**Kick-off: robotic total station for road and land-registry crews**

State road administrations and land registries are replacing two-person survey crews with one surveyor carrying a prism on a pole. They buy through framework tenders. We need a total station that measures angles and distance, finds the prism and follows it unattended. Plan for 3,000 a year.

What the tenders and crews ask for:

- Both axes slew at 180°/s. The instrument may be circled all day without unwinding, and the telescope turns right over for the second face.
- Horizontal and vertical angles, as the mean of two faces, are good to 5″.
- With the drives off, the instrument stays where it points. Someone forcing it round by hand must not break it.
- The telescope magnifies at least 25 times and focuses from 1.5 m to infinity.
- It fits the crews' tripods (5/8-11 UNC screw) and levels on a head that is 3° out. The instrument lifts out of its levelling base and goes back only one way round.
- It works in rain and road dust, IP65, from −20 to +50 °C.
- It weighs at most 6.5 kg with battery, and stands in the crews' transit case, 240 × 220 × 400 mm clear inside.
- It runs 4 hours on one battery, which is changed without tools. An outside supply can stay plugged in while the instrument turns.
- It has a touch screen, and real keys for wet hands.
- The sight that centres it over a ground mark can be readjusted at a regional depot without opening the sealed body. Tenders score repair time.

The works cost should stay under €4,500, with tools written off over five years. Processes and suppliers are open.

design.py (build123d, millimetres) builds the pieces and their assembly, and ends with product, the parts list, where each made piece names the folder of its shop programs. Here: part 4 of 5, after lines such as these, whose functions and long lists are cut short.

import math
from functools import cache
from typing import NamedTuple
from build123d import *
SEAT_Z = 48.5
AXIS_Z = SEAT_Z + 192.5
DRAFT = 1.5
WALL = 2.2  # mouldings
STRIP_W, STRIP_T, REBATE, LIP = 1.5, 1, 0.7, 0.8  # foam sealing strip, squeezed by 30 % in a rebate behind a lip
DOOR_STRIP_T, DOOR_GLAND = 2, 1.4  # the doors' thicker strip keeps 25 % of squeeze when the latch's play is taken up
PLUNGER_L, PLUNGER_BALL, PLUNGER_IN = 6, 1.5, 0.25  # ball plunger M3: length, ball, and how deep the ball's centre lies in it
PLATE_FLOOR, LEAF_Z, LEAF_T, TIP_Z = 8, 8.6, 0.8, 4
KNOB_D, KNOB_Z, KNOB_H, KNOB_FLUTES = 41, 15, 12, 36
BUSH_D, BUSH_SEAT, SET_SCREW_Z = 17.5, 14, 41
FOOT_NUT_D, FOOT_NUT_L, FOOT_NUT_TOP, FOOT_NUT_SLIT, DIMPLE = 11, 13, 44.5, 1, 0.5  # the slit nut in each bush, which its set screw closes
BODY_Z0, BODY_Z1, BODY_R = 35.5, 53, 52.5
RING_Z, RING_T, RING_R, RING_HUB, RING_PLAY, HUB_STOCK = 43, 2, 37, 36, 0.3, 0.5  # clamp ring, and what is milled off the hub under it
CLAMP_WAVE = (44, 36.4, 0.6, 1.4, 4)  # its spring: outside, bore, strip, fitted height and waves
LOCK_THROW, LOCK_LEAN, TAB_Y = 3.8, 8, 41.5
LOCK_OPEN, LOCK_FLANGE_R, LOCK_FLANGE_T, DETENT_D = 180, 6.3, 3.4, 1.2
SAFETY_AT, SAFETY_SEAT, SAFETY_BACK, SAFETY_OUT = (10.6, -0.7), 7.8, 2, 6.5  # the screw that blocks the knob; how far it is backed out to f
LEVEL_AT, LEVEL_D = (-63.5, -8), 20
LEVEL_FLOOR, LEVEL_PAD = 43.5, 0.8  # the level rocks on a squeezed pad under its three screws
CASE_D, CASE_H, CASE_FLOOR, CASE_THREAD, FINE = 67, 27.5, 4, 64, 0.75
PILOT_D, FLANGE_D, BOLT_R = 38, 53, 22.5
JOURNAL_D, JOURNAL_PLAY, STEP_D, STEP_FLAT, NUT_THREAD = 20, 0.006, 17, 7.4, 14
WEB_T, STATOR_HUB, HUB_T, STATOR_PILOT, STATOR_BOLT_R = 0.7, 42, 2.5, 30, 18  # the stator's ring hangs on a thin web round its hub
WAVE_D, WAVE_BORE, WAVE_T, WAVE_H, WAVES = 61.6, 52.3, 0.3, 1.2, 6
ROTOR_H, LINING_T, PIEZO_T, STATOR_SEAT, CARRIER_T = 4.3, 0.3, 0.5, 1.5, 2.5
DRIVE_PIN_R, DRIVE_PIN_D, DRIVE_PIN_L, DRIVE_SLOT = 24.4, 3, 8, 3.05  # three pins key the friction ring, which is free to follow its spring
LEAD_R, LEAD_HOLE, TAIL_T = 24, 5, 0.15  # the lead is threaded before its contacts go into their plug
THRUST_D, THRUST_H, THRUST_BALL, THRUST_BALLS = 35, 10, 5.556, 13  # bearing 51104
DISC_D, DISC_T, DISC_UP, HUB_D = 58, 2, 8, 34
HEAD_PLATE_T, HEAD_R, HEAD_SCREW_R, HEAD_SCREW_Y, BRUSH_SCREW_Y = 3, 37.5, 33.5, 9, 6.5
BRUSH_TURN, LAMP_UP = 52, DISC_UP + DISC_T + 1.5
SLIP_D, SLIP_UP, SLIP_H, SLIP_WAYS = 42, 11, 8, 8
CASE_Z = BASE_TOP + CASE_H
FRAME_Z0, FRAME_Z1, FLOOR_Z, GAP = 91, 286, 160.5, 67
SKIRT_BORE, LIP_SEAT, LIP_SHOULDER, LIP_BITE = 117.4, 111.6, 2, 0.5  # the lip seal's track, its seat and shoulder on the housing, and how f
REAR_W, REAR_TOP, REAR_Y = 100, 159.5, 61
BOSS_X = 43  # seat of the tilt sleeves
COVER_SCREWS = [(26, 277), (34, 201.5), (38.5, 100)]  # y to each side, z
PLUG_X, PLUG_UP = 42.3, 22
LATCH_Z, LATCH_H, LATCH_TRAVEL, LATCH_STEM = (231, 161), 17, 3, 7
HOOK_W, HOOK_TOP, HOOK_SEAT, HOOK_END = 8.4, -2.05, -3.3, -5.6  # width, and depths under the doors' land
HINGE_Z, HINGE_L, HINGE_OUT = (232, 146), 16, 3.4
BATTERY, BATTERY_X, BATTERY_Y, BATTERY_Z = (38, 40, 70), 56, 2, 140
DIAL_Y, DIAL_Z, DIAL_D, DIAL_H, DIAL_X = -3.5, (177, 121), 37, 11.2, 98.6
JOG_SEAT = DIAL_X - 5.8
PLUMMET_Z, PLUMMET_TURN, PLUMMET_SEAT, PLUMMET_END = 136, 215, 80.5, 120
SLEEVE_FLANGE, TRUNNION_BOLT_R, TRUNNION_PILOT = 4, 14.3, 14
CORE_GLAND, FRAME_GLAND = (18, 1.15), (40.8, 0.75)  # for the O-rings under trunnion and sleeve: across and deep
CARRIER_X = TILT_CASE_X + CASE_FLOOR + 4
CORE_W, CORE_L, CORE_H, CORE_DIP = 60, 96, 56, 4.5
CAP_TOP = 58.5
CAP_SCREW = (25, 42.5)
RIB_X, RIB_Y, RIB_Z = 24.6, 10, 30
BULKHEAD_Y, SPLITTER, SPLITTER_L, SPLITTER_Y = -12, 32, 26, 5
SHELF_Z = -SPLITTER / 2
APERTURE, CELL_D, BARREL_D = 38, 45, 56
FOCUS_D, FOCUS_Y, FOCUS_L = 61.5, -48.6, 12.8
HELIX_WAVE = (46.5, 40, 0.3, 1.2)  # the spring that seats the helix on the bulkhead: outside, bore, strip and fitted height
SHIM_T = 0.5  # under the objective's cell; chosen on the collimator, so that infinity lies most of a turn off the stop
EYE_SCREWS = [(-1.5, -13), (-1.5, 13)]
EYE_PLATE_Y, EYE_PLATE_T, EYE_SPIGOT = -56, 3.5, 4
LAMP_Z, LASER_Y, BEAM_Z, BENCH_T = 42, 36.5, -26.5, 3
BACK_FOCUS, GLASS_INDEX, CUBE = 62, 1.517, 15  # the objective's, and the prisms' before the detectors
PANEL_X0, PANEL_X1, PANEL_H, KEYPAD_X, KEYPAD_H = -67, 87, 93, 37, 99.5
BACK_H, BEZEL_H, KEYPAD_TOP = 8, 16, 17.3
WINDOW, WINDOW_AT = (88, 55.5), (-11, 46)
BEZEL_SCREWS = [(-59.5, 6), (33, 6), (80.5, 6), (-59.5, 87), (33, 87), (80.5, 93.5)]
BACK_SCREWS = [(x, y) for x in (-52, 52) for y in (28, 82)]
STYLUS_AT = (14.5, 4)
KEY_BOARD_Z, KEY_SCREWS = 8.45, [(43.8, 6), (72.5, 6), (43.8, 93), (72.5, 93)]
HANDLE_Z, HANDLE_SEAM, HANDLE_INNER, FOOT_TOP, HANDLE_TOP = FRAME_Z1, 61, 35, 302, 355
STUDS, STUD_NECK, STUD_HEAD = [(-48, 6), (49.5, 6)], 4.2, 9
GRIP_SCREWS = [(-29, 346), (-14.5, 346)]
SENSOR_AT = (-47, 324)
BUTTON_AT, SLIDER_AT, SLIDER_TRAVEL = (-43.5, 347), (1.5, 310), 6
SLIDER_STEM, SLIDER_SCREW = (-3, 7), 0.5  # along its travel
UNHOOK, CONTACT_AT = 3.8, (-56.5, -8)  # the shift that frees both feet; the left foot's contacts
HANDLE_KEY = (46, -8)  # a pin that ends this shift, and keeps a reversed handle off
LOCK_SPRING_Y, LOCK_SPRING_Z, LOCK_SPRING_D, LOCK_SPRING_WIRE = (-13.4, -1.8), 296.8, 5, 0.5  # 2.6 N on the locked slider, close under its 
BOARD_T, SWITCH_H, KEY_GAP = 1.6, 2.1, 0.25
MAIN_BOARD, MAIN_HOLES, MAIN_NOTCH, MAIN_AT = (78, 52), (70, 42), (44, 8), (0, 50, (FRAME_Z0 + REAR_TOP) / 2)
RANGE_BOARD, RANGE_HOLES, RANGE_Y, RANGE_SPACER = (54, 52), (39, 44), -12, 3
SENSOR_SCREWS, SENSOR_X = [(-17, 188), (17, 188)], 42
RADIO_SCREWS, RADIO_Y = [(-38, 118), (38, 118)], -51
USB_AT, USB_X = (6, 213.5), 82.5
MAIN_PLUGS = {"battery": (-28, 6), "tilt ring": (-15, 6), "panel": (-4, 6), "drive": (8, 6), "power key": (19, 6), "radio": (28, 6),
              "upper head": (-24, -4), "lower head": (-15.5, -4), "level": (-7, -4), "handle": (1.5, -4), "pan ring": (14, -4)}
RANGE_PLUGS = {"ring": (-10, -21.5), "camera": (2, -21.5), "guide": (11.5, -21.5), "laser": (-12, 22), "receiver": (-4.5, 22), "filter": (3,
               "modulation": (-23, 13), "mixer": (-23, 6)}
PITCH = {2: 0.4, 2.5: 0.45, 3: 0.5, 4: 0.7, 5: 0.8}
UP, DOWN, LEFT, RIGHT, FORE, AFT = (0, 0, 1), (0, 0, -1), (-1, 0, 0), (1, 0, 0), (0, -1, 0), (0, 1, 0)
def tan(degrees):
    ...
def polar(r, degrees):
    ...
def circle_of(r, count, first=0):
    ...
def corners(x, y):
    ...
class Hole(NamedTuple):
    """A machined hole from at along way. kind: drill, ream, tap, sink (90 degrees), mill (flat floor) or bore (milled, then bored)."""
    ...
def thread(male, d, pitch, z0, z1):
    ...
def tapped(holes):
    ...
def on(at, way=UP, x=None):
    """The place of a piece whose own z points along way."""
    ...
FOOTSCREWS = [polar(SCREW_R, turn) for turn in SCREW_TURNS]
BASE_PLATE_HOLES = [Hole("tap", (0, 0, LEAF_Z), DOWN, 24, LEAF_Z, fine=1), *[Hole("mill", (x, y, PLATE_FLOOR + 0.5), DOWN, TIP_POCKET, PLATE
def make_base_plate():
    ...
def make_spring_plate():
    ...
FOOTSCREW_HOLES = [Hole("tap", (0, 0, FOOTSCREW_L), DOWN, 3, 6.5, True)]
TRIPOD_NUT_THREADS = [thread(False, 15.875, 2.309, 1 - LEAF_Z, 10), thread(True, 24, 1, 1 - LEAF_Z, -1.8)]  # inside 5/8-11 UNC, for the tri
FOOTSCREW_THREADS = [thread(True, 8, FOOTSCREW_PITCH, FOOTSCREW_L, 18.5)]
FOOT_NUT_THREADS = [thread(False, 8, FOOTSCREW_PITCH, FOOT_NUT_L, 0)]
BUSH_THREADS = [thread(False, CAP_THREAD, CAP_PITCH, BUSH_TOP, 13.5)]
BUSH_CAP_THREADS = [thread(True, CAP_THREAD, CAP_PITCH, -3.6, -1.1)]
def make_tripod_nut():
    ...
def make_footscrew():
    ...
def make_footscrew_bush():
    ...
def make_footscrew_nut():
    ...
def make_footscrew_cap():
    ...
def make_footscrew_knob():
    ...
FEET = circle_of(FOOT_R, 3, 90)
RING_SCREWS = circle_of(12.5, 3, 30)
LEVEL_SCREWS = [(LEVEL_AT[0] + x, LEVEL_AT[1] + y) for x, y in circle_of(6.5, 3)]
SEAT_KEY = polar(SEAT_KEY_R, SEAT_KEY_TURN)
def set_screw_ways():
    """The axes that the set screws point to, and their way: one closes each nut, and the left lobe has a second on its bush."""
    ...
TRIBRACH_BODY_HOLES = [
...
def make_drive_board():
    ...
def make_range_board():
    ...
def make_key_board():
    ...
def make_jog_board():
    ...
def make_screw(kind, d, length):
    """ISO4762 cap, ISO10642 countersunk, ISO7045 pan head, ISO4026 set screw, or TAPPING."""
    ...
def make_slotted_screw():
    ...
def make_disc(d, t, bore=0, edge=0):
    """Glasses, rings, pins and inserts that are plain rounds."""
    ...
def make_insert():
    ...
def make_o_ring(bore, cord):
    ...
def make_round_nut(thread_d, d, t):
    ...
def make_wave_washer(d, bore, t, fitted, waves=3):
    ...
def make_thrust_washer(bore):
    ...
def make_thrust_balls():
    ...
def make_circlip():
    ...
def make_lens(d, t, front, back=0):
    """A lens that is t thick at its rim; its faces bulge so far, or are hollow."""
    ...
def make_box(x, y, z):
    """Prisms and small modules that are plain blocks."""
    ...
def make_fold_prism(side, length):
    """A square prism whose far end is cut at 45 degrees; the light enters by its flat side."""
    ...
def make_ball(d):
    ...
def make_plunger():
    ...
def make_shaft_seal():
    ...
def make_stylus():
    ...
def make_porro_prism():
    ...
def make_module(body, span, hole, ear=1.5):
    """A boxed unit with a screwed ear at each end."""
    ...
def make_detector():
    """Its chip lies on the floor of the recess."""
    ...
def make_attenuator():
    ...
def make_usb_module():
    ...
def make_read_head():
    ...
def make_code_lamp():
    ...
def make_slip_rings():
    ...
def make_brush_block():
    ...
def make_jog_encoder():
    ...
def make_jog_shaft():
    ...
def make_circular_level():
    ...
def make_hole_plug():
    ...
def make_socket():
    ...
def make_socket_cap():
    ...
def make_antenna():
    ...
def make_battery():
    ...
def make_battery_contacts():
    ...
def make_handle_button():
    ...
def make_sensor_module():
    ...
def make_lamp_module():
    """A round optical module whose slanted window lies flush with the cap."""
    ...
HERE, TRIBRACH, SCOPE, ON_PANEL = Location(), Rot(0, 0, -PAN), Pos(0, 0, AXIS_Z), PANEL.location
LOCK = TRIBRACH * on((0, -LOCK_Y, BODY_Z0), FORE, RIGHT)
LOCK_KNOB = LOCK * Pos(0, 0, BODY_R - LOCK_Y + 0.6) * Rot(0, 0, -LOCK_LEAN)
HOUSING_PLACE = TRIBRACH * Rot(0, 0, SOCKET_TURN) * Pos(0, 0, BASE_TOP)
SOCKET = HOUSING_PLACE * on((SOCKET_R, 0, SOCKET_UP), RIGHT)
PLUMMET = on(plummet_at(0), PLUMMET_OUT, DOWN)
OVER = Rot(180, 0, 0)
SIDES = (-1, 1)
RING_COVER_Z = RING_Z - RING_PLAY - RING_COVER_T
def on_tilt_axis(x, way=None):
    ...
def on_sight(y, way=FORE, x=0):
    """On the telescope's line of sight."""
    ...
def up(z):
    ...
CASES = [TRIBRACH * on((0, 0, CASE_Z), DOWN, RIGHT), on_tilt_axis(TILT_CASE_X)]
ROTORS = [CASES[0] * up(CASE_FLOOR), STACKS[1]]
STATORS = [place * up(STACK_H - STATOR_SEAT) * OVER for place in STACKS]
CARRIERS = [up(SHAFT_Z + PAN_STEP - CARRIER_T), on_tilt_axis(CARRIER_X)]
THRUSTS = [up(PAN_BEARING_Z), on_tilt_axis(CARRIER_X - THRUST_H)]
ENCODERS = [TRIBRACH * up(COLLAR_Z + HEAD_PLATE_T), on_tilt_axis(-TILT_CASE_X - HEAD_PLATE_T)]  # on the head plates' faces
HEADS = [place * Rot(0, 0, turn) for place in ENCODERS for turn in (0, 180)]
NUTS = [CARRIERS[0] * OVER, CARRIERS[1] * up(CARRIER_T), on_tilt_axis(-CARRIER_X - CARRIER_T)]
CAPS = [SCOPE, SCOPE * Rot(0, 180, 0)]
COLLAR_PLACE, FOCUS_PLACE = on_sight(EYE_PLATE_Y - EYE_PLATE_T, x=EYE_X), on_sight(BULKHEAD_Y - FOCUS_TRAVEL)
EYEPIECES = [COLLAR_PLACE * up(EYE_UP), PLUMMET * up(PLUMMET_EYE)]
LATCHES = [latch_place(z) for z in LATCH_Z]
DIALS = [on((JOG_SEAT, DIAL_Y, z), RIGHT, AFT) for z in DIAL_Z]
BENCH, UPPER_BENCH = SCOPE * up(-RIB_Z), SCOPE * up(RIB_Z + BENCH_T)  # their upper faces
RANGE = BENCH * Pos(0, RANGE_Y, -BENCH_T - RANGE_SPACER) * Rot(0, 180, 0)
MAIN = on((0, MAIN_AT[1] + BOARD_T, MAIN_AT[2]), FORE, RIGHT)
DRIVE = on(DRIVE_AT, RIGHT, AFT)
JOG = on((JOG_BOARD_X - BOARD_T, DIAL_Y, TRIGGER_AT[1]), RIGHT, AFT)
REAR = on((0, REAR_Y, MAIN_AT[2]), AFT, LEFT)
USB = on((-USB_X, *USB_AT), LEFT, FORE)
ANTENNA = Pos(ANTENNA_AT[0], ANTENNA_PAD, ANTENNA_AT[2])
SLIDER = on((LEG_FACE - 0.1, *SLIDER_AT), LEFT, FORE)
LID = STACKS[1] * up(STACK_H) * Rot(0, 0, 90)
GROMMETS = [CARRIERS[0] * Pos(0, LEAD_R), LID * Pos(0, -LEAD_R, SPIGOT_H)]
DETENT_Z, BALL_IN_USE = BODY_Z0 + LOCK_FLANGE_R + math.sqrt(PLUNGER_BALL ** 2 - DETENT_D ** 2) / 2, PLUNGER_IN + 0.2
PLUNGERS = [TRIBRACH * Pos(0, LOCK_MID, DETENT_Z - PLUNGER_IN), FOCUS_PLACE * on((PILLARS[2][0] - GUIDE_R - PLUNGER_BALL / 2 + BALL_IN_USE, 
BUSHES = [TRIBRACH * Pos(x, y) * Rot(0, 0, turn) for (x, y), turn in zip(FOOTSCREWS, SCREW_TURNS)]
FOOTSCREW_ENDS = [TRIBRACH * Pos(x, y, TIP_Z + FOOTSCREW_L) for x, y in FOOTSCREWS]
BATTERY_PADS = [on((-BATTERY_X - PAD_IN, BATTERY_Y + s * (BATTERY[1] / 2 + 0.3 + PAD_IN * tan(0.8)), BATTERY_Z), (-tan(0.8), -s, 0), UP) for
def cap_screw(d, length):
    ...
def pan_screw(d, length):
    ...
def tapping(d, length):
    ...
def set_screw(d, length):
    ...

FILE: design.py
def radial(r, z, turn=0):
    """A set screw's outer end."""
    return on((*polar(r, turn), z), (*polar(1, turn), 0))


if __name__ == "__main__":
    assembly = Compound(children=[
        TRIBRACH * make_base_plate(),  # Base plate-1
        TRIBRACH * up(LEAF_Z) * make_spring_plate(),  # Spring plate-1
        TRIBRACH * up(LEAF_Z + LEAF_T) * make_tripod_nut(),  # Tripod nut-1
        *[TRIBRACH * Pos(x, y, TIP_Z) * make_footscrew() for x, y in FOOTSCREWS],  # Footscrew
        *[TRIBRACH * Pos(x, y, KNOB_Z) * make_footscrew_knob() for x, y in FOOTSCREWS],  # Footscrew knob
        *[place * make_disc(9, 0.8, 3.2) for place in FOOTSCREW_ENDS],  # Stop washer
        *[place * up(0.8) * pan_screw(3, 6) for place in FOOTSCREW_ENDS],  # Washer screw
        *[place * up(BODY_Z0) * make_footscrew_bush() for place in BUSHES],  # Footscrew bush
        *[place * up(FOOT_NUT_TOP - FOOT_NUT_L) * make_footscrew_nut() for place in BUSHES],  # Footscrew nut
        *[TRIBRACH * Pos(x, y, BODY_Z1) * make_footscrew_cap() for x, y in FOOTSCREWS],  # Footscrew cap
        *[place * radial(FOOT_NUT_D / 2 - DIMPLE + 5, SET_SCREW_Z) * set_screw(3, 5) for place in BUSHES],  # Nut set screw
        *[TRIBRACH * on(at - way * (BUSH_SEAT / 2 + 3.99), -way) * set_screw(3, 4) for at, way in set_screw_ways()[3:]],  # Bush set screw
        TRIBRACH * make_tribrach_body(),  # Tribrach body-1
        TRIBRACH * up(RING_Z) * make_clamp_ring(),  # Clamp ring-1
        TRIBRACH * up(RING_Z + RING_T) * make_wave_washer(*CLAMP_WAVE),  # Clamp spring-1
        TRIBRACH * up(RING_COVER_Z) * make_ring_cover(),  # Ring cover-1
        *[TRIBRACH * Pos(x, y, RING_COVER_Z) * OVER * pan_screw(3, 6) for x, y in RING_SCREWS],  # Ring cover screw
        LOCK * make_lock_spindle(),  # Lock spindle-1
        LOCK * Pos(LOCK_THROW, 0, -8.1) * make_disc(2.56, 8, edge=0.25),  # Lock pin-1
        LOCK * on((4.5 - LOCK_FLANGE_R, 0, -LOCK_FLANGE_T / 2), LEFT) * make_disc(2.06, 8, edge=0.2),  # Lock stop pin-1
        *[place * make_plunger() for place in PLUNGERS],  # Ball plunger
        *[place * up(deep) * make_ball(PLUNGER_BALL) for place, deep in zip(PLUNGERS, (PLUNGER_IN, BALL_IN_USE))],  # Plunger ball
        LOCK_KNOB * make_lock_knob(),  # Lock knob-1
        LOCK_KNOB * Pos(*SAFETY_AT) * OVER * make_insert(),  # Knob insert-1
        LOCK_KNOB * Pos(*SAFETY_AT, SAFETY_SEAT) * pan_screw(2.5, 10),  # Safety screw-1
        TRIBRACH * on((0, 11.3 * tan(DRAFT) - BODY_R, BODY_Z0 + 11.3), (0, -1, tan(DRAFT)), RIGHT) * make_lock_label(),  # Lock label-1
        TRIBRACH * Pos(*LEVEL_AT, LEVEL_FLOOR) * make_disc(8, 1),  # Level pad-1
        TRIBRACH * Pos(*LEVEL_AT, LEVEL_FLOOR + LEVEL_PAD) * make_circular_level(),  # Circular level-1
        *[TRIBRACH * Pos(x, y, 40) * OVER * pan_screw(2, 8) for x, y in LEVEL_SCREWS],  # Level screw

        TRIBRACH * up(SEAT_Z) * make_bottom_plate(),  # Bottom plate-1
        *[TRIBRACH * Pos(x, y, SEAT_Z) * make_instrument_foot() for x, y in FEET],  # Instrument foot
        TRIBRACH * Pos(*SEAT_KEY, SEAT_Z - 2.5) * make_disc(3.06, 6, edge=0.3),  # Seat pin-1
        up(SEAT_Z + 3) * make_disc(14, 2),  # Plummet window-1
        HOUSING_PLACE * make_base_housing(),  # Base housing-1
        HOUSING_PLACE * make_housing_seal(),  # Housing seal-1
        HOUSING_PLACE * up(HOUSING_H + LIP_SHOULDER) * make_lip_seal(),  # Lip seal-1
        *[TRIBRACH * Pos(x, y, SEAT_Z + HOUSING_HEAD) * OVER * cap_screw(3, 10) for x, y in HOUSING_BOLTS],  # Housing screw
        SOCKET * make_socket(),  # Serial socket-1
        SOCKET * Pos(3.2, 0, -17) * make_disc(3, 8),  # Socket fuse-1
        SOCKET * up(2) * make_socket_cap(),  # Socket cap-1
        TRIBRACH * up(CASE_Z) * make_pan_sleeve(),  # Pan sleeve-1
        up(SHAFT_Z) * make_pan_shaft(),  # Pan shaft-1
        up(SHAFT_Z + CLIP - 1.3) * make_circlip(),  # Retaining ring-1
        *[place * Pos(x, y, CASE_FLOOR) * cap_screw(3, 8) for place in CASES[:1] for x, y in SLEEVE_BOLTS],  # Pan case screw
        *[ENCODERS[0] * Pos(x, y) * cap_screw(3, 8) for x, y in SLEEVE_BOLTS],  # Head plate screw

        *[place * make_motor_case() for place in CASES],  # Motor case
        *[place * Pos(x, y, WAVE_H + ROTOR_H - DRIVE_PIN_L) * make_disc(DRIVE_PIN_D + 0.01, DRIVE_PIN_L, edge=0.3) for place in ROTORS for x, y in DRIVE_PINS],  # Drive pin
        *[place * make_wave_washer(WAVE_D, WAVE_BORE, WAVE_T, WAVE_H, WAVES) for place in ROTORS],  # Wave washer
        *[place * up(WAVE_H) * make_friction_ring() for place in ROTORS],  # Friction ring
        *[place * up(WAVE_H + ROTOR_H) * make_lining() for place in ROTORS],  # Lining
        *[place * make_stator() for place in STATORS],  # Stator
        *[place * OVER * Rot(0, 0, turn) * make_piezo_ring() for place, turn in zip(STATORS, (-90, 0))],  # Piezo ring
        *[place * Pos(x, y, HUB_T) * cap_screw(2.5, 8) for place in STATORS for x, y in STATOR_BOLTS],  # Stator screw
        *[place * make_disc(LEAD_HOLE + 0.2, CARRIER_T, 1.5) for place in GROMMETS],  # Grommet
        *[place * make_carrier() for place in CARRIERS],  # Carrier
        *[place * make_round_nut(NUT_THREAD, 20, 4.5) for place in NUTS],  # Shaft nut
        *[place * make_thrust_washer(JOURNAL_D + 1) for place in THRUSTS],  # Thrust housing washer
        *[place * up(THRUST_H / 2) * make_thrust_balls() for place in THRUSTS],  # Thrust balls
        *[place * up(THRUST_H) * OVER * make_thrust_washer(JOURNAL_D) for place in THRUSTS],  # Thrust shaft washer
        *[place * up(-HEAD_PLATE_T) * make_head_plate() for place in ENCODERS],  # Head plate
        *[place * up(DISC_UP) * make_disc(DISC_D, DISC_T, HUB_D) for place in ENCODERS],  # Code disc
        *[place * make_read_head() for place in HEADS],  # Read head
        *[place * make_code_lamp() for place in HEADS],  # Code lamp
        *[place * Pos(HEAD_SCREW_R, 0, LAMP_UP + 4) * pan_screw(2, 8) for place in HEADS],  # Lamp screw
        *[place * Pos(x, y, 3) * cap_screw(2.5, 6) for place in ENCODERS for x, y in HEAD_SCREWS],  # Head screw
        *[place * up(SLIP_UP) * make_slip_rings() for place in ENCODERS],  # Slip rings
        *[place * Rot(0, 0, BRUSH_TURN) * make_brush_block() for place in ENCODERS],  # Brush block
        *[place * Pos(x, y, 3) * cap_screw(2.5, 6) for place in ENCODERS for x, y in BRUSH_SCREWS],  # Brush screw

        HERE * make_frame(),  # Frame-1
        *[Pos(x, y, DECK_TOP - 0.12) * make_screw("ISO10642", 4, 12) for x, y in DECK_BOLTS],  # Deck screw
        *[Pos(x, y, FLOOR_Z) * make_hole_plug() for x, y in DECK_BOLTS],  # Hole plug
        *[on((PLUG_X, 0.6 - depth(z), z), FORE, (1, 0, 2)) * make_slotted_screw() for z in (AXIS_Z - PLUG_UP, AXIS_Z + PLUG_UP)],  # Plug screw
        *[on_tilt_axis(s * CORE_W / 2) * make_trunnion() for s in SIDES],  # Trunnion
        *[on_tilt_axis(s * CORE_W / 2) * Pos(x, y, 2.96) * make_screw("ISO10642", 3, 8) for s in SIDES for x, y in TRUNNION_BOLTS],  # Trunnion screw
        *[on_tilt_axis(s * BOSS_X) * make_tilt_sleeve() for s in SIDES],  # Tilt sleeve
        *[on_tilt_axis(s * BOSS_X) * up(SLEEVE_END) * make_shaft_seal() for s in SIDES],  # Shaft seal
        *[on_tilt_axis(s * CORE_W / 2) * up(-CORE_GLAND[1] / 2) * make_o_ring(TRUNNION_PILOT, 1.5) for s in SIDES],  # Trunnion seal
        *[on_tilt_axis(s * BOSS_X) * up(-FRAME_GLAND[1] / 2) * make_o_ring(PILOT_D, 1) for s in SIDES],  # Sleeve seal
        *[place * Pos(x, y) * cap_screw(3, 12) for place in (ENCODERS[1], CASES[1] * up(CASE_FLOOR)) for x, y in SLEEVE_BOLTS],  # Sleeve screw
        LID * make_motor_lid(),  # Motor lid-1
        on_tilt_axis(-CARRIER_X) * make_encoder_hub(),  # Encoder hub-1

        SCOPE * make_telescope_core(),  # Telescope core-1
        CAPS[0] * make_telescope_cap(),  # Telescope cap-1
        CAPS[1] * make_lower_cap(),  # Lower cap-1
        *[place * make_cap_seal() for place in CAPS],  # Cap seal
        *[place * Pos(x, y, CAP_FLOOR) * cap_screw(2, 10) for place in CAPS for x, y in corners(*CAP_SCREW)],  # Cap screw
        *[place * up(CAP_TOP) * make_sight() for place in CAPS],  # Sight
        *[place * on((0, -14, CAP_TOP + 3.9), AFT) * make_disc(5, 39) for place in CAPS],  # Collimator rod
        *[place * Pos(x, y, CAP_TOP + 1.5) * tapping(2.2, 6.5) for place in CAPS for x, y in SIGHT_SCREWS],  # Sight screw
        SCOPE * on((0, 30.5, LAMP_Z), AFT, LEFT) * make_lamp_module(),  # Guide light-1
        on_sight(0, AFT) * make_objective_cell(),  # Objective cell-1
        on_sight(CORE_L / 2, AFT) * make_disc(55, SHIM_T, CELL_D),  # Objective shim-1
        *[place * Pos(0, CORE_L / 2 - 3, CELL_D / 2 + 3.985) * set_screw(3, 4) for place in CAPS],  # Cell set screw
        on_sight(LENS_Y, AFT) * make_lens(LENS_D, LENS_RIM, LENS_SAG),  # Objective-1
        on_sight(LENS_RING_Y, AFT) * make_lens_ring(),  # Lens ring-1
        on_sight(GLASS_Y, AFT) * make_disc(GLASS_D, 3),  # Front glass-1
        on_sight(GLASS_Y + 3, AFT) * make_glass_ring(),  # Glass ring-1
        on((0, GLASS_Y, AXIS_Z), FORE, DOWN) * make_fold_prism(5, GLASS_Y - LASER_Y + 2.5),  # Laser prism-1
        SCOPE * Pos(0, SPLITTER_Y, SHELF_Z) * make_box(SPLITTER, SPLITTER_L, SPLITTER),  # Beam splitter-1
        UPPER_BENCH * up(-BENCH_T) * make_receiver_bench(),  # Receiver bench-1
        BENCH * up(-BENCH_T) * make_laser_bench(),  # Laser bench-1
        *[place * Pos(x, y, RIB_Z + BENCH_T) * pan_screw(2, 8) for place in CAPS for x, y in corners(RIB_X, RIB_Y)],  # Bench screw
        UPPER_BENCH * Pos(0, SPLITTER_Y) * make_box(CUBE, CUBE, CUBE),  # Cross prism-1
        UPPER_BENCH * Pos(0, SPLITTER_Y - DETECTOR_OUT) * Rot(0, 0, 180) * make_detector(),  # Tracking camera-1
        UPPER_BENCH * Pos(0, SPLITTER_Y + DETECTOR_OUT) * make_detector(),  # Range receiver-1
        *[UPPER_BENCH * Pos(x, y, 1.5) * pan_screw(2, 4) for x, y in DETECTOR_SCREWS],  # Detector screw
        BENCH * Pos(0, LASER_AT) * make_module((10, 20, 7.5), LASER_SPAN, 2.2),  # Laser-1
        BENCH * Pos(0, FILTER_Y) * make_attenuator(),  # Filter motor-1
        BENCH * Pos(0, COMBINER_Y) * make_box(COMBINER, COMBINER, COMBINER),  # Combiner-1
        BENCH * Pos(EMITTER_X, COMBINER_Y) * Rot(0, 0, 90) * make_module((COMBINER, 10, COMBINER), EMITTER_SPAN, 2.2),  # Tracking emitter-1
        *[BENCH * Pos(x, y, 1.5) * pan_screw(2, 4) for x, y in MODULE_SCREWS],  # Module screw
        SCOPE * Pos(0, PIVOT_Y, MOUNT_Z + MOUNT_GAP / 2) * make_ball(PIVOT_BALL),  # Pivot ball-1
        SCOPE * make_mirror_mount(),  # Mirror mount-1
        *[SCOPE * Pos(x, y, MOUNT_Z - 3) * OVER * cap_screw(2, 8) for x, y in MOUNT_SCREWS],  # Mount screw
        SCOPE * Pos(0, LASER_Y, BEAM_Z) * Rot(45, 0, 0) * up(-MIRROR_T) * make_box(6, 6, MIRROR_T),  # Mirror-1
        *[RANGE * Pos(x, y, -RANGE_SPACER) * make_disc(4, RANGE_SPACER, 2.2) for x, y in BOARDS["Range board"][1]],  # Board spacer
        RANGE * make_range_board(),  # Range board-1
        *[RANGE * Pos(x, y, BOARD_T) * pan_screw(2, 8) for x, y in BOARDS["Range board"][1]],  # Range board screw
        on_sight(BULKHEAD_Y) * make_focus_helix(),  # Focus helix-1
        on_sight(BULKHEAD_Y - 34.25) * make_o_ring(40, 1.5),  # Helix seal-1
        on_sight(BULKHEAD_Y - WAVE_FLOOR) * make_wave_washer(*HELIX_WAVE),  # Helix spring-1
        on_sight(FOCUS_Y) * make_focus_ring(),  # Focus ring-1
        FOCUS_PLACE * make_focus_cell(),  # Focus cell-1
        FOCUS_PLACE * up(1.5) * make_lens(20, 4, -0.8),  # Focus lens-1
        *[on_sight(BULKHEAD_Y) * Pos(x, y) * make_guide_pillar() for x, y in PILLARS],  # Guide pillar
        *[FOCUS_PLACE * Pos(x, y, 8) * make_focus_spring() for x, y in PILLARS],  # Focus spring
        *[on_sight(PILLAR_SCREW_Y - 0.04) * Pos(x, y) * OVER * make_screw("ISO10642", 3, 8) for x, y in PILLARS],  # Pillar screw
        on_sight(EYE_PLATE_Y) * make_eyepiece_plate(),  # Eyepiece plate-1
        on_sight(EYE_PLATE_Y + 2.05) * make_o_ring(36, 1.5),  # Plate seal-1
        on_sight(EYE_PLATE_Y + EYE_SPIGOT) * make_porro_prism(),  # Erecting prism-1
        on_sight(EYE_PLATE_Y - EYE_PLATE_T) * make_eyepiece_cover(),  # Eyepiece cover-1
        *[on_sight(EYE_PLATE_Y - EYE_PLATE_T) * Pos(x, y, 1.2) * cap_screw(2, 6) for x, y in EYE_SCREWS],  # Eyepiece screw
        COLLAR_PLACE * make_reticle_tube(),  # Reticle tube-1
        COLLAR_PLACE * make_reticle_cell(),  # Reticle cell-1
        COLLAR_PLACE * up(-1.55) * make_o_ring(EYE_HOST, 1.5),  # Reticle seal-1
        *[COLLAR_PLACE * radial(EYE_HOST / 2 + 4, CELL_SCREW_Z, turn) * set_screw(2, 4) for turn in CROSS],  # Reticle screw
        EYEPIECES[0] * up(RETICLE_SEAT) * make_disc(12.4, 1.5),  # Reticle-1
        *[place * make_eyepiece_cell() for place in EYEPIECES],  # Eyepiece cell
        *[place * up(1.2) * make_o_ring(12, 1) for place in EYEPIECES],  # Eyepiece seal
        *[place * radial(8.7, EYE_STOP, turn) * set_screw(2, 3) for place, turn in zip(EYEPIECES, (45, 0))],  # Dioptre screw
        EYEPIECES[0] * up(5.5) * OVER * make_lens(10, 8, 1),  # Eyepiece lens-1
        EYEPIECES[0] * up(0.4) * make_eyepiece_ring(),  # Eyepiece ring-1

        on(plummet_at(PLUMMET_PRISM / 2), PLUMMET_IN, DOWN) * make_fold_prism(PLUMMET_PRISM, PLUMMET_PRISM),  # Plummet prism-1
        PLUMMET * make_plummet_tube(),  # Plummet tube-1
        PLUMMET * up(PLUMMET_SEAT - 0.3) * make_disc(18.2, SLEEVE_L + 0.3, 15.8),  # Plummet seal-1
        PLUMMET * up(PLUMMET_LENS_Z) * make_lens(*PLUMMET_LENS),  # Plummet lens-1
        PLUMMET * make_draw_tube(),  # Draw tube-1
        PLUMMET * up(SPOT_CELL_Z) * make_plummet_cell(),  # Plummet cell-1
        EYEPIECES[1] * up(RETICLE_SEAT) * make_disc(8, 1.5),  # Plummet reticle-1
        *[PLUMMET * radial(SPOT_CELL_D / 2 + 3, SPOT_CELL_Z + SPOT_CELL_H / 2, turn) * set_screw(2, 3) for turn in SPOT_TURNS],  # Plummet screw
        PLUMMET * radial(KEYWAY_FLOOR + 4.1, KEY_Z) * set_screw(2, 4),  # Stop screw-1
        PLUMMET * up(TUBE_END + 1.2) * make_o_ring(13.4, 1),  # Nut seal-1
        PLUMMET * make_plummet_nut(),  # Plummet nut-1
        PLUMMET * radial(9.8, NUT_SCREW_Z) * set_screw(2, 3),  # Nut screw-1
        PLUMMET * up(TUBE_END + 0.1) * make_plummet_ring(),  # Plummet ring-1
        EYEPIECES[1] * up(5.5) * OVER * make_lens(10, 6, 0.6),  # Plummet eye lens-1
        EYEPIECES[1] * up(-7.5) * make_plummet_eye_ring(),  # Plummet eye ring-1

        on((-SENSOR_X, 0, SENSOR_SCREWS[0][1]), LEFT, AFT) * make_module((26, 18, 18), 34, 2.7),  # Tilt sensor-1
        *[on((-SENSOR_X - 1.5, y, z), LEFT) * cap_screw(2.5, 6) for y, z in SENSOR_SCREWS],  # Sensor screw
        on((0, RADIO_Y, RADIO_SCREWS[0][1]), FORE, RIGHT) * make_module((66, 24, 6), 76, 2.7),  # Radio-1
        *[on((x, RADIO_Y - 1.5, z), FORE) * cap_screw(2.5, 6) for x, z in RADIO_SCREWS],  # Radio screw
        MAIN * make_main_board(),  # Main board-1
        *[MAIN * Pos(x, y) * OVER * cap_screw(2.5, 6) for x, y in BOARDS["Main board"][1]],  # Main board screw
        REAR * make_rear_cover(),  # Rear cover-1
        REAR * make_rear_seal(),  # Rear seal-1
        *[on((x, REAR_Y + 2.5, z), AFT) * cap_screw(2.5, 8) for x, z in rear_screws()],  # Rear cover screw
        DRIVE * make_drive_board(),  # Drive board-1
        *[DRIVE * Pos(x, y, BOARD_T) * cap_screw(2.5, 6) for x, y in BOARDS["Drive board"][1]],  # Drive board screw

        HERE * make_right_cover(),  # Right cover-1
        HERE * make_left_cover(),  # Left cover-1
        HERE * make_cover_seal(1),  # Right seal-1
        HERE * make_cover_seal(-1),  # Left seal-1
        *[on((s * screw_seat(z), k * y, z), (s, 0, 0)) * cap_screw(2.5, 20) for s in SIDES for y, z in COVER_SCREWS for k in SIDES],  # Cover screw
        JOG * make_jog_board(),  # Jog board-1
        *[JOG * Pos(x, y) * OVER * tapping(2.2, 6.5) for x, y in BOARDS["Jog board"][1]],  # Jog board screw
        *[place * make_jog_encoder() for place in DIALS],  # Jog encoder
        *[place * make_jog_shaft() for place in DIALS],  # Jog shaft
        *[place * up(2) * make_disc(10.5, 0.5, 7) for place in DIALS],  # Encoder washer
        *[place * up(2.4) * make_round_nut(7, 10.5, 2) for place in DIALS],  # Encoder nut
        *[place * up(DIAL_X - JOG_SEAT) * make_jog_dial() for place in DIALS],  # Jog dial
        *[place * up(DIAL_X - JOG_SEAT + 1.7) * make_disc(10.2, 3, 9.4) for place in DIALS],  # Dial ring
        HERE * make_trigger_key(),  # Trigger key-1
        HERE * make_port_door(),  # Port door-1
        HERE * make_battery_door(),  # Battery door-1
        land_place(BATTERY_Y, BATTERY_Z) * make_door_seal(),  # Door seal-1
        land_place(*USB_AT) * make_port_seal(),  # Port seal-1
        *[place * make_box(20, 10, 0.8) for place in BATTERY_PADS],  # Battery pad
        *[place * up(-2) * make_latch_cup() for place in LATCHES],  # Latch cup
        *[Pos(*hinge_at(z)) * up(-11) * make_disc(2.08, 22, edge=0.2) for z in HINGE_Z],  # Hinge pin
        *[place * make_latch() for place in LATCHES],  # Latch
        *[place * make_latch_hook() for place in LATCHES],  # Latch hook
        *[place * Pos(LATCH_STEM, 0, HOOK_SEAT) * OVER * tapping(2.2, 6.5) for place in LATCHES],  # Hook screw
        *[place * on((SPRING_SEAT, s * SPRING_Y, 3.4), RIGHT) * make_latch_spring() for place in LATCHES for s in SIDES],  # Latch spring
        on((-BATTERY_X, BATTERY_Y, BATTERY_Z), LEFT, AFT) * make_battery(),  # Battery-1
        on((-BATTERY_X, BATTERY_Y, BATTERY_Z + 24), LEFT, AFT) * make_battery_contacts(),  # Battery contacts-1
        USB * make_usb_module(),  # USB sockets-1
        *[USB * Pos(x, 0, 1.5) * tapping(2.2, 6.5) for x in (-15, 15)],  # USB screw
        on((door_x(USB_AT[1]), *USB_AT), RIGHT) * make_disc(6.7, 2, 1.5),  # USB grommet-1
        ANTENNA * make_antenna(),  # Antenna-1
        ANTENNA * on((0, -4.2, 0), FORE) * make_round_nut(6.3, 9, 2),  # Antenna nut-1

        ON_PANEL * make_panel_back(),  # Panel back-1
        *[ON_PANEL * Pos(x, y, WALL) * pan_screw(3, 8) for x, y in BACK_SCREWS],  # Panel screw
        *[ON_PANEL * Pos(x, y, BACK_H) * make_insert() for x, y in BEZEL_SCREWS],  # Insert
        ON_PANEL * on((PANEL_X1 + 0.5, *STYLUS_AT), RIGHT) * make_stylus(),  # Stylus-1
        ON_PANEL * make_nose_seal(),  # Nose seal-1
        ON_PANEL * make_bezel_seal(),  # Bezel seal-1
        ON_PANEL * make_bezel(),  # Bezel-1
        *[ON_PANEL * Pos(x, y, SCREW_FLOOR) * cap_screw(2.5, 6) for x, y in BEZEL_SCREWS],  # Bezel screw
        ON_PANEL * Pos(*WINDOW_AT, BEZEL_H - 2) * make_display(),  # Display-1
        ON_PANEL * make_key_mat(),  # Key mat-1
        ON_PANEL * up(KEY_BOARD_Z) * make_key_board(),  # Key board-1

        *[ON_PANEL * Pos(x, y, KEY_BOARD_Z) * OVER * tapping(2.2, 6.5) for x, y in KEY_SCREWS],  # Key board screw

        *[Pos(x, y, HANDLE_Z) * make_handle_stud() for x, y in STUDS],  # Handle stud
        Pos(*HANDLE_KEY, HANDLE_Z - 3.5) * make_disc(3, 6, edge=0.3),  # Handle pin-1
        Pos(*CONTACT_AT, HANDLE_Z - 4.5) * make_disc(5.95, 4.5),  # Handle contacts-1
        HERE * make_left_leg(),  # Left leg-1
        HERE * make_grip(),  # Grip-1
        HERE * make_left_cap(),  # Left cap-1
        HERE * make_right_cap(),  # Right cap-1
        *[on((GRIP_END - WALL, y, z), LEFT) * tapping(2.9, 9.5) for y, z in GRIP_SCREWS],  # Grip screw
        *[on((s * handle_screw_seat(z), y, z), (-s, 0, 0)) * tapping(2.2, 9.5) for s in SIDES for y, z in handle_screws(s)],  # Handle screw
        SLIDER * make_lock_slider(),  # Lock slider-1
        on((LOCK_SPRING_X, LOCK_SPRING_Y[0], LOCK_SPRING_Z), AFT) * make_lock_spring(),  # Lock spring-1
        Pos(*STUDS[1], FORK_Z) * make_lock_fork(),  # Lock fork-1
        on((FORK_X + FORK_T, SLIDER_AT[0] - SLIDER_SCREW, SLIDER_AT[1]), RIGHT) * tapping(2.2, 6.5),  # Fork screw-1
        leg_front().location * make_handle_button(),  # Handle button-1
        on((SENSOR_AT[0], 19, SENSOR_AT[1]), AFT) * make_sensor_module(),  # Search sensor-1
        Pos(*CONTACT_AT, HANDLE_Z) * make_disc(6.05, 3),  # Contact pad-1
    ])

    def copies(*names):
        """Copies by name: "Sight" is the first, "Sight 2" the second, "Cap screw 5-8" a run of them."""
        found = []
        for name in names:
            piece, _, run = name.rpartition(" ") if name[-1].isdigit() else (name, "", "1")
            found += [f"{piece}-{k}" for k in range(int(run.split("-")[0]), int(run.split("-")[-1]) + 1)]
        return found

    def xyz(v):
        return [round(c, 3) for c in Vector(v)]

    def spot(place, *point):
        return xyz((place * Pos(*point)).position)

    def way(place, direction=UP):
        return xyz(Vector(spot(place, *direction)) - place.position)

    def made(name, material, finish, threads=(), **more):
        return {name: {"folder": name.lower().replace(" ", "_"), "material": material, "finish": finish, **({"threads": list(threads)} if threads else {}), **more}}

    def unit(name, bought, material, finish, grams, threads=(), **more):
        return {name: {"bought": bought, "material": material, "finish": finish, "grams": grams, **({"threads": list(threads)} if threads else {}), **more}}

    def standard(bought, *names, finish="stainless steel"):
        return {name: {"bought": bought, "finish": finish} for name in names}

    def sealing_screw(name, d, length, grams, finish):
        return unit(name, f"sealing socket cap screw M{d} x {length} to ISO 4762, with an O-ring under its head", "stainless steel A2", finish, grams, [thread(True, d, PITCH[d], 0, -length)])

    def strip(name, grams, thick=STRIP_T):
        return unit(name, f"self-adhesive EPDM foam strip {STRIP_W} x {thick}, cut to length and joined", FOAM, "black foam", grams)

    def put(names, coming=None, travel=40, **more):
        names = [names] if isinstance(names, str) else names
        return {"put": names if names[0][0] == "@" else copies(*names), **({"from": xyz(coming), "travel": travel} if coming else {}), **more}

    def group(name, steps, coming=None, travel=40, **more):
        return [{"group": name, "steps": steps}, put("@" + name, coming, travel, **more)]

    def joined(how, *pairs):
        """Each pair is "Piece / Piece"; a run of copies is joined to one, or one by one to a run."""
        lists = [[copies(name) for name in pair.split(" / ")] for pair in pairs]
        return [[a, b, how] for left, right in lists for a, b in zip(left, right * len(left))]

    def cable(d, body, *points, place=HERE, bend=3.4):
        """Straight runs from point to point, bent round each corner."""
        spots = [Vector(spot(place, *p)) for p in points]
        legs = [(b - a).normalized() for a, b in zip(spots, spots[1:])]
        through = [(spots[0], legs[0])]
        for corner, before, after in zip(spots[1:], legs, legs[1:]):
            reach = bend * d * tan(before.get_angle(after) / 2)
            through += [(corner - before * reach, before), (corner + after * reach, after)]
        return {"d": d, "finish": "black rubber", "through": [[body, xyz(p), xyz(along)] for p, along in [*through, (spots[-1], legs[-1])]]}

    def plug(place, at, rise):
        """Down onto a board's socket."""
        return spot(place, *at, BOARD_T + rise), spot(place, *at, BOARD_T)

    def to_main(name, *points):
        """On from the last point, through the notch in the main board, and down onto a socket that faces the rear cover."""
        x, z = MAIN_PLUGS[name]
        lane, turn = 0.68 * x, MAIN_AT[1] + BOARD_T + 11.4
        return *points, (lane, 38, NOTCH_Z), (lane, turn, NOTCH_Z), (x, turn, MAIN_AT[2] + z), spot(MAIN, x, z, 0)

    def from_left(name, y, z, x=-46):
        """From the left upright through its cable way to the main board."""
        return to_main(name, (x, y, z), (0.68 * MAIN_PLUGS[name][0], y, z))

    def to_range(name, x, y, z):
        """Down the left of the splitter, and up onto a socket of the range board."""
        turn, socket = [Vector(p) - SCOPE.position for p in plug(RANGE, RANGE_PLUGS[name], 11.5)]
        return (x, y, z), (x, y, turn.Z), tuple(turn), tuple(socket)

    ALU, DIECAST, BRASS, BRONZE, SHEET, PLASTIC = "aluminium 6061-T6", "aluminium A380", "brass C360", "phosphor bronze", "stainless steel 304", "PC-ABS"
    STAINLESS, SHAFT_STEEL, AXLE_STEEL, FOAM = "stainless steel 303", "alloy steel 42CrMo4", "stainless steel 420", "closed-cell EPDM foam"
    BLUE, DARK, BLACK, GREY = "#2f5f9a plastic", "#45484c plastic", "#2a2b2e plastic", "#6b6e72 plastic"
    DARK_PAINT, ANODISED, BRIGHT = "#3f4246 paint", "#2a2b2e anodised aluminium", "stainless steel"
    THRUST, JOG_ENCODER = "thrust ball bearing 51104, 20 x 35 x 10", "surface-mount incremental encoder 12 x 12 with detents, sealed bush, flatted shaft 6"
    SLIP_RING, PLUNGER = f"through-bore slip ring 34 x 42, {SLIP_WAYS} gold ways, 3 A", "ball plunger M3 x 6, ball 1.5, stroke 0.5, 5 to 9 N, with thread lock"
    NOTCH_Z = MAIN_AT[2] + (MAIN_BOARD[1] - MAIN_NOTCH[1]) / 2
    OUT = xyz(PLUMMET_OUT)
    FRONT_WAY, BACK_WAY, FACE, UNDER = way(TRIBRACH, FORE), way(TRIBRACH, AFT), way(ON_PANEL), way(ON_PANEL, DOWN)
    OPEN_DOOR = 100

    pieces = {
        **made("Base plate", DIECAST, DARK_PAINT, tapped(BASE_PLATE_HOLES)),
        **made("Spring plate", "stainless spring steel 301", BRIGHT, flexible=True),
        **made("Tripod nut", BRASS, "chrome", TRIPOD_NUT_THREADS),
        **made("Footscrew", STAINLESS, BRIGHT, FOOTSCREW_THREADS + tapped(FOOTSCREW_HOLES)),
        **made("Footscrew knob", PLASTIC, BLACK),
        **made("Footscrew bush", BRASS, "nickel", BUSH_THREADS),
        **made("Footscrew nut", BRASS, "brass", FOOT_NUT_THREADS),
        **made("Footscrew cap", ALU, ANODISED, BUSH_CAP_THREADS),
        **made("Tribrach body", DIECAST, DARK_PAINT, tapped(TRIBRACH_BODY_HOLES)),
        **made("Clamp ring", SHEET, BRIGHT),
        **made("Ring cover", SHEET, BRIGHT),
        **made("Lock spindle", STAINLESS, BRIGHT),
        **made("Lock knob", PLASTIC, BLACK),
        **made("Lock label", "aluminium 5052-H32", "aluminium"),
        **made("Bottom plate", ALU, ANODISED, BOTTOM_PLATE_THREADS + tapped(BOTTOM_PLATE_HOLES)),
        **made("Instrument foot", STAINLESS, BRIGHT, FOOT_THREADS),
        **made("Base housing", DIECAST, DARK_PAINT, tapped(HOUSING_HOLES)),
        **made("Lip seal", "rubber NBR", "black rubber"),
        **made("Pan sleeve", SHAFT_STEEL, "blackened steel", tapped(PAN_SLEEVE_HOLES)),
        **made("Pan shaft", SHAFT_STEEL, "blackened steel", PAN_SHAFT_THREADS + tapped(PAN_SHAFT_HOLES)),
        **made("Motor case", ALU, "aluminium", MOTOR_CASE_THREADS),
        **made("Friction ring", ALU, "hard anodised aluminium"),
        **made("Lining", "phenolic laminate", "#c9b98f plastic"),
        **made("Stator", BRONZE, "bronze"),
        **made("Carrier", ALU, "aluminium", tapped(CARRIER_HOLES)),
        **made("Motor lid", ALU, "aluminium", MOTOR_LID_THREADS + tapped(MOTOR_LID_HOLES)),
        **made("Head plate", "aluminium 5052-H32", "aluminium", tapped(HEAD_PLATE_HOLES)),
        **made("Encoder hub", AXLE_STEEL, BRIGHT),
        **made("Frame", DIECAST, "#a9a9a6 paint", tapped(FRAME_HOLES)),
        **made("Trunnion", AXLE_STEEL, BRIGHT, TRUNNION_THREADS),
        **made("Tilt sleeve", AXLE_STEEL, BRIGHT),
        **made("Telescope core", DIECAST, "#6d6f6c paint", tapped(CORE_HOLES + CORE_JIG_HOLES)),
        **made("Telescope cap", PLASTIC, BLUE),
        **made("Lower cap", PLASTIC, BLUE),
        **made("Sight", PLASTIC, BLACK),
        **made("Objective cell", ALU, ANODISED, OBJECTIVE_CELL_THREADS),
        **made("Lens ring", ALU, ANODISED, LENS_RING_THREADS),
        **made("Glass ring", ALU, ANODISED, GLASS_RING_THREADS),
        **made("Receiver bench", "aluminium 5052-H32", ANODISED, tapped(RECEIVER_BENCH_HOLES)),
        **made("Laser bench", "aluminium 5052-H32", ANODISED, tapped(LASER_BENCH_HOLES)),
        **made("Mirror mount", "aluminium 6063-T6", ANODISED),
        **made("Focus helix", BRASS, "brass", HELIX_THREADS),
        **made("Focus ring", PLASTIC, DARK),
        **made("Focus cell", ALU, ANODISED, FOCUS_CELL_THREADS + tapped(FOCUS_PLUNGER_HOLES)),
        **made("Guide pillar", STAINLESS, BRIGHT, PILLAR_THREADS + tapped(PILLAR_HOLES)),
        **made("Focus spring", SHEET, BRIGHT),
        **made("Eyepiece plate", ALU, ANODISED, tapped(EYE_PLATE_HOLES)),
        **made("Eyepiece cover", PLASTIC, DARK),
        **made("Reticle tube", ALU, ANODISED, tapped(RETICLE_TUBE_HOLES)),
        **made("Reticle cell", ALU, ANODISED, RETICLE_CELL_THREADS + tapped(RETICLE_CELL_HOLES)),
        **made("Eyepiece cell", ALU, "#6b6e72 anodised aluminium", EYEPIECE_CELL_THREADS),
        **made("Eyepiece ring", PLASTIC, BLACK),
        **made("Plummet tube", ALU, ANODISED, tapped(PLUMMET_TUBE_HOLES)),
        **made("Plummet cell", ALU, ANODISED),
        **made("Plummet nut", BRASS, "brass", PLUMMET_NUT_THREADS + tapped(PLUMMET_NUT_HOLES)),
        **made("Draw tube", ALU, ANODISED, DRAW_TUBE_THREADS + tapped(DRAW_TUBE_HOLES + DRAW_TUBE_JIG_HOLES)),
        **made("Plummet ring", PLASTIC, BLACK),
        **made("Plummet eye ring", PLASTIC, BLACK),
        **made("Rear cover", PLASTIC, GREY),
        **made("Right cover", PLASTIC, BLUE),
        **made("Left cover", PLASTIC, BLUE),
        **made("Port door", PLASTIC, BLUE),
        **made("Battery door", PLASTIC, BLUE),
        **made("Latch", PLASTIC, DARK),
        **made("Latch cup", PLASTIC, BLACK),
        **made("Latch hook", "acetal (POM)", BLACK),
        **made("Latch spring", SHEET, BRIGHT),
        **made("Jog dial", PLASTIC, DARK),
        **made("Trigger key", "silicone", "#f05a22 rubber"),
        **made("Panel back", PLASTIC, GREY),
        **made("Bezel", PLASTIC, GREY),
        **made("Key mat", "silicone", "#b9bcc0 rubber"),
        **made("Handle stud", STAINLESS, BRIGHT, HANDLE_STUD_THREADS),
        **made("Left leg", PLASTIC, DARK),
        **made("Grip", PLASTIC, DARK),
        **made("Left cap", PLASTIC, DARK),
        **made("Right cap", PLASTIC, DARK),
        **made("Lock slider", PLASTIC, BLACK),
        **made("Lock fork", SHEET, BRIGHT),
        **made("Lock spring", SHEET, BRIGHT),
        **{name: entry for board in BOARDS for name, entry in made(board, "FR4", "green").items()},
        **standard("ISO4026 M3x4", "Bush set screw", "Cell set screw", finish="blackened steel"),
        **standard("ISO4026 M3x5", "Nut set screw", finish="blackened steel"),
        **standard("ISO4026 M2x3", "Dioptre screw", "Plummet screw", "Nut screw", finish="blackened steel"),
        **standard("ISO4026 M2x4", "Stop screw", "Reticle screw", finish="blackened steel"),
        **standard("ISO4762 M2x6", "Eyepiece screw", finish="blackened steel"),
        **standard("ISO4762 M2x8", "Mount screw"),
        **standard("ISO4762 M2.5x6", "Head screw", "Brush screw", "Sensor screw", "Radio screw", "Main board screw", "Drive board screw"),
        **standard("ISO4762 M2.5x8", "Stator screw"),
        **sealing_screw("Housing screw", 3, 10, 0.8, BRIGHT),
        **sealing_screw("Cap screw", 2, 10, 0.3, "blackened steel"),
        **sealing_screw("Bezel screw", 2.5, 6, 0.4, BRIGHT),
        **sealing_screw("Rear cover screw", 2.5, 8, 0.5, BRIGHT),
        **sealing_screw("Cover screw", 2.5, 20, 0.9, "blackened steel"),
        **standard("ISO4762 M3x8", "Pan case screw", "Head plate screw"),
        **standard("ISO4762 M3x12", "Sleeve screw"),
        **standard("ISO10642 M4x12", "Deck screw"),
        **standard("ISO10642 M3x8", "Pillar screw", "Trunnion screw"),
        **standard("ISO7045 M2x4", "Module screw", "Detector screw"),
        **standard("ISO7045 M2x8", "Lamp screw", "Level screw", "Range board screw", "Bench screw"),
        **standard("ISO7045 M2.5x10", "Safety screw"),
        **standard("ISO7045 M3x6", "Ring cover screw", "Washer screw"),
        **standard("ISO7045 M3x8", "Panel screw"),
        **standard("TAPPING 2.2x6.5", "Sight screw", "Hook screw", "USB screw", "Fork screw", "Key board screw", "Jog board screw"),
        **standard("TAPPING 2.2x9.5", "Handle screw"),
        **standard("TAPPING 2.9x9.5", "Grip screw"),
        **standard("INSERT M2.5x4", "Insert", "Knob insert", finish="brass"),
        **standard("ORING 40x1.5", "Helix seal", finish="black rubber"),
        **standard("ORING 38x1", "Sleeve seal", finish="black rubber"),
        **standard("ORING 14x1.5", "Trunnion seal", finish="black rubber"),
        **standard("ORING 36x1.5", "Plate seal", finish="black rubber"),
        **standard("ORING 17x1.5", "Reticle seal", finish="black rubber"),
        **standard("ORING 13x1", "Nut seal", finish="black rubber"),
        **standard("ORING 12x1", "Eyepiece seal", finish="black rubber"),
        **standard("BALL 3", "Pivot ball"),
        **standard("ISO2338 3x6", "Handle pin"),
        **standard("ISO2338 3x8", "Drive pin"),
        **strip("Right seal", 0.2), **strip("Left seal", 0.2), **strip("Rear seal", 0.1), **strip("Nose seal", 0.1), **strip("Bezel seal", 0.2), **strip("Cap seal", 0.1),
        **strip("Housing seal", 0.1), **strip("Door seal", 0.2, DOOR_STRIP_T), **strip("Port seal", 0.1, DOOR_STRIP_T),
        **unit("Plummet seal", "EPDM foam tube 15.8 x 1.2, cut to length", FOAM, "black foam", 0.2),
        **unit("Battery pad", "self-adhesive EPDM foam pad 20 x 10 x 0.8", FOAM, "black foam", 0.1),
        **unit("Level pad", "self-adhesive rubber disc 8 x 1", "rubber EPDM", "black rubber", 0.1),
        **unit("Encoder washer", "sealing washer 7 x 10.5 x 0.5", "rubber EPDM", "black rubber", 0.1),
        **unit("Shaft seal", "springless shaft seal G 20 x 26 x 4", "rubber NBR", "black rubber", 1.6),
        **unit("Objective shim", "shim ring DIN 988 45 x 55, 0.2 to 0.8 thick as chosen", "stainless steel A2", BRIGHT, 3.1),
        **unit("Helix spring", "wave spring washer 46.5 x 40 x 0.3, 3 waves, free height 2.7, 12 N at 1.2", "stainless spring steel 301", BRIGHT, 1.1, flexible=True),
        **unit("Grommet", "slit sleeve grommet 2.5 long for a hole of 5, bore 1.5", "silicone", "black rubber", 0.1),
        **unit("USB grommet", "sealing grommet for a hole of 6.2 and a cable of 1.6", "rubber EPDM", "black rubber", 0.1),
        **unit("Dial ring", "spring ring for a knob's slit hub of 9.5", "stainless spring steel 301", BRIGHT, 0.3, flexible=True),
        **unit("Clamp spring", "wave spring washer 44 x 36.4 x 0.6, 4 waves, free height 2.2, 200 N at 1.4", "stainless spring steel 301", BRIGHT, 2.3, flexible=True),
        **unit("Stop washer", "large washer ISO 7093 3.2 x 9 x 0.8", "stainless steel A2", BRIGHT, 0.35),
        **unit("Board spacer", "spacer sleeve 4 x 2.2 x 3", "aluminium", "aluminium", 0.1),
        **unit("Ball plunger", PLUNGER, "stainless steel 303", BRIGHT, 0.2, [thread(True, 3, PITCH[3], 0, PLUNGER_L)]),
        **unit("Plunger ball", PLUNGER, "hardened stainless steel 420", BRIGHT, 0.02),
        **unit("Lock stop pin", "grooved pin ISO 8740 2 x 8", "stainless steel 303", BRIGHT, 0.2),
        **unit("Seat pin", "grooved pin ISO 8740 3 x 6", "stainless steel 303", BRIGHT, 0.3),
        **unit("Lock pin", "grooved pin ISO 8740 2.5 x 8", "stainless steel 303", BRIGHT, 0.3),
        **unit("Hinge pin", "coiled spring pin ISO 8750 2 x 22, for a hole of 2", "stainless steel 302", BRIGHT, 0.4),
        **unit("Plug screw", "slotted pan head screw ISO 1580 M3x4", SHEET, BRIGHT, 0.5, [thread(True, 3, 0.5, 0, -4)]),
        **unit("Shaft nut", "slotted round nut M14 x 0.75, with thread lock", "steel", "blackened steel", 5.5, [thread(False, NUT_THREAD, FINE, 0, 4.5)]),
        **unit("Encoder nut", "slotted panel nut M7 x 0.75", "brass", "nickel", 0.7, [thread(False, 7, FINE, 0, 2)]),
        **unit("Antenna nut", "slotted panel nut 1/4-36 UNS", "brass", "nickel", 0.5, [thread(False, 6.3, 0.706, 0, 2)]),
        **unit("Retaining ring", "shaft circlip DIN 471 20 x 1.2, groove 19 x 1.3", "spring steel", "blackened steel", 1.3, flexible=True),
        **unit("Wave washer", "wave spring washer for bearing 6206, 61.6 x 52.3 x 0.3, 6 waves, free height 2.6, 120 N at 1.2", "spring steel", "blackened steel", 2, flexible=True),
        **unit("Thrust housing washer", THRUST, "bearing steel 100Cr6", "ground steel", 14.4),
        **unit("Thrust balls", THRUST, "bearing steel 100Cr6 balls in a pressed steel cage", "bright steel", 9.8),
        **unit("Thrust shaft washer", THRUST, "bearing steel 100Cr6", "ground steel", 14.8),
        **unit("Hole plug", "push-in sealing plug for a hole of 9.5", "rubber EPDM", "#a9a9a6 rubber", 0.3),
        **unit("Circular level", "circular level 20, 10 minutes per 2 mm", "glass vial in aluminium", ANODISED, 7, tapped([Hole("tap", (x, y, 0), UP, 2, 5) for x, y in circle_of(6.5, 3)])),
        **unit("Serial socket", "sealed round socket M12, 6 poles, RS-232C and 7.2 V 3 A", "brass", "nickel", 9, [thread(True, 12, 1, 0, -9)]),
        **unit("Socket fuse", "sleeved resettable PTC fuse 3 x 8, 2.5 A hold, 16 V", "polymer", BLACK, 0.2),
        **unit("Socket cap", "dust cap for an M12 socket", "rubber", "black rubber", 1),
        **unit("Piezo ring", "piezo ring 60 x 52 x 0.5 with its flex tail, for a travelling-wave motor, 40 kHz 120 V", "PZT ceramic", "#c9c2a8 ceramic", 2.7),
        **unit("Code disc", "absolute code disc 58 x 34 x 2, chrome on glass", "glass", "clear", 8.7),
        **unit("Read head", "absolute encoder read head with image sensor, 3.3 V", "aluminium", ANODISED, 4, tapped([Hole("tap", (HEAD_SCREW_R, 0, LAMP_UP), DOWN, 2, 5)])),
        **unit("Code lamp", "plug-on illuminator for an encoder read head", "PC", BLACK, 1),
        **unit("Slip rings", SLIP_RING, "gold on brass in PBT", "gold", 14),
        **unit("Brush block", SLIP_RING, "gold wire in PBT", BLACK, 3),
        **unit("Plummet window", "plane glass 14 x 2", "glass", "clear", 0.8),
        **unit("Plummet prism", "right-angle prism 8", "glass", "clear", 0.6),
        **unit("Plummet lens", "achromatic doublet 8 mm, f 21 mm, back focus 20", "glass", "clear", 0.5),
        **unit("Objective", "achromatic lens group 40 mm, f 70 mm", "glass", "clear", 39),
        **unit("Front glass", "coated plane glass 46 x 3", "glass", "clear", 12.5),
        **unit("Laser prism", "square rod prism 5 x 5 x 28, 45 degrees", "glass", "clear", 1.6),
        **unit("Beam splitter", "dichroic beam splitter prism 32 x 26 x 32", "glass", "clear", 67),
        **unit("Cross prism", "dichroic cross prism 15, 690 and 980 nm", "glass", "clear", 8.5),
        **unit("Combiner", "dichroic combiner cube 7, 690 and 980 nm", "glass", "clear", 0.9),
        **unit("Focus lens", "negative lens 20 mm, f -70 mm", "glass", "clear", 3),
        **unit("Erecting prism", "cemented Porro prism of BK7, offset 8.5, glass path 68", "glass", "clear", 20),
        **unit("Reticle", "cross-hair reticle 12.4 x 1.5", "glass", "clear", 0.5),
        **unit("Plummet reticle", "centring reticle 8 x 1.5", "glass", "clear", 0.2),
        **unit("Eyepiece lens", "eyepiece lens group 10 mm, f 4.4 mm", "glass", "#5a3a48 glass", 1.8),
        **unit("Plummet eye lens", "eyepiece lens group 10 mm, f 7 mm", "glass", "#5a3a48 glass", 1.3),
        **unit("Collimator rod", "sighting collimator rod 5 x 39", "glass", "clear", 1.9),
        **unit("Mirror", "front-surface mirror 6 x 6 x 1", "glass", "chrome", 0.1),
        **unit("Laser", "laser diode module 690 nm 5 mW with its driver for 200 MHz, 3.3 V", "brass", "brass", 10),
        **unit("Filter motor", "optical attenuator and reference shutter with their actuator and a fibre tap, 3.3 V", "steel", "steel", 3),
        **unit("Tracking camera", "image sensor module 13 x 14, 3.3 V", "PC", BLACK, 2.5),
        **unit("Range receiver", "avalanche photodiode receiver module with its bias, mixer and a fibre inlet, 3.3 V", "brass", "nickel", 5),
        **unit("Guide light", "guide light module 524 and 626 nm, 3.3 V", "PC", "#50202a glass", 2.5),
        **unit("Tracking emitter", "infrared emitter module 980 nm, 3.3 V", "PC", BLACK, 1),
        **unit("Search sensor", "infrared receiver module, 3.3 V", "PC", "#50202a glass", 2),
        **unit("Tilt sensor", "two-axis liquid tilt sensor, 6 minutes, 3.3 V", "aluminium", ANODISED, 22),
        **unit("Radio", "Bluetooth Class 1 and wireless LAN module, 3.3 V", "tinned steel", "steel", 18),
        **unit("Antenna", "stub antenna 2.4 GHz with sealed bulkhead stem", "rubber", "black rubber", 9, [{**thread(True, 6.3, 0.706, 0, 0), "from": [0, -3, 0], "to": [0, -8, 0]}]),
        **unit("USB sockets", "potted USB type A and mini-B socket module", "PBT", BLACK, 6),
        **unit("Battery", "lithium-ion battery 7.2 V 6.8 Ah with protection and thermistor", "cells in PC", BLACK, 205),
        **unit("Battery contacts", "spring contact block, 3 poles, 5 A", "PBT", BLACK, 2),
        **unit("Display", "4 inch touch display 800 x 480, picture 86.4 x 51.8, with its computer, 7.2 V 2.5 W", "LCD panel in a steel frame", "#c6d0d4 plastic", 95),
        **unit("Jog encoder", JOG_ENCODER, "zinc", "zinc", 4, [thread(True, 7, FINE, 0.5, 5)]),
        **unit("Jog shaft", JOG_ENCODER, "aluminium", "aluminium", 1),
        **unit("Stylus", "touch stylus 3.9 x 40", "acetal (POM)", BLACK, 0.6),
        **unit("Handle button", "sealed lit push button 15 x 7", "PC", "#8a8d90 plastic", 1),
        **unit("Handle contacts", "spring contact insert 6, 4 poles", "PBT", "gold", 0.3),
        **unit("Contact pad", "contact pad 6, 4 poles", "PBT", "gold", 0.2),
    }

    # Each friction ring is keyed to its case or carrier; when a hand forces an axis, the lining slips on the stator
    bodies = {
        "tripod plate": copies("Base plate"),
        **{f"footscrew {k}": copies(f"Footscrew {k}", f"Footscrew knob {k}", f"Stop washer {k}", f"Washer screw {k}") for k in (1, 2, 3)},
        "base": copies("Tribrach body", "Footscrew bush 1-3", "Footscrew nut 1-3", "Footscrew cap 1-3", "Nut set screw 1-3", "Bush set screw", "Ring cover", "Ring cover screw 1-3", "Lock label", "Circular level", "Level screw 1-3",
                       "Bottom plate", "Instrument foot 1-3", "Plummet window", "Base housing", "Housing screw 1-3", "Serial socket", "Socket cap", "Pan sleeve", "Motor case", "Pan case screw 1-4",
                       "Head plate", "Head plate screw 1-4", "Drive pin 1-3", "Wave washer", "Friction ring", "Lining", "Thrust housing washer", "Read head 1-2", "Code lamp 1-2", "Lamp screw 1-2",
                       "Head screw 1-4", "Brush block", "Brush screw 1-2", "Clamp spring", "Ball plunger", "Level pad", "Seat pin", "Housing seal", "Lip seal", "Socket fuse"),
        "lock": copies("Lock spindle", "Lock pin", "Lock stop pin", "Lock knob", "Knob insert"),
        "safety screw": copies("Safety screw"),
        "detent": copies("Plunger ball"),
        "clamp ring": copies("Clamp ring"),
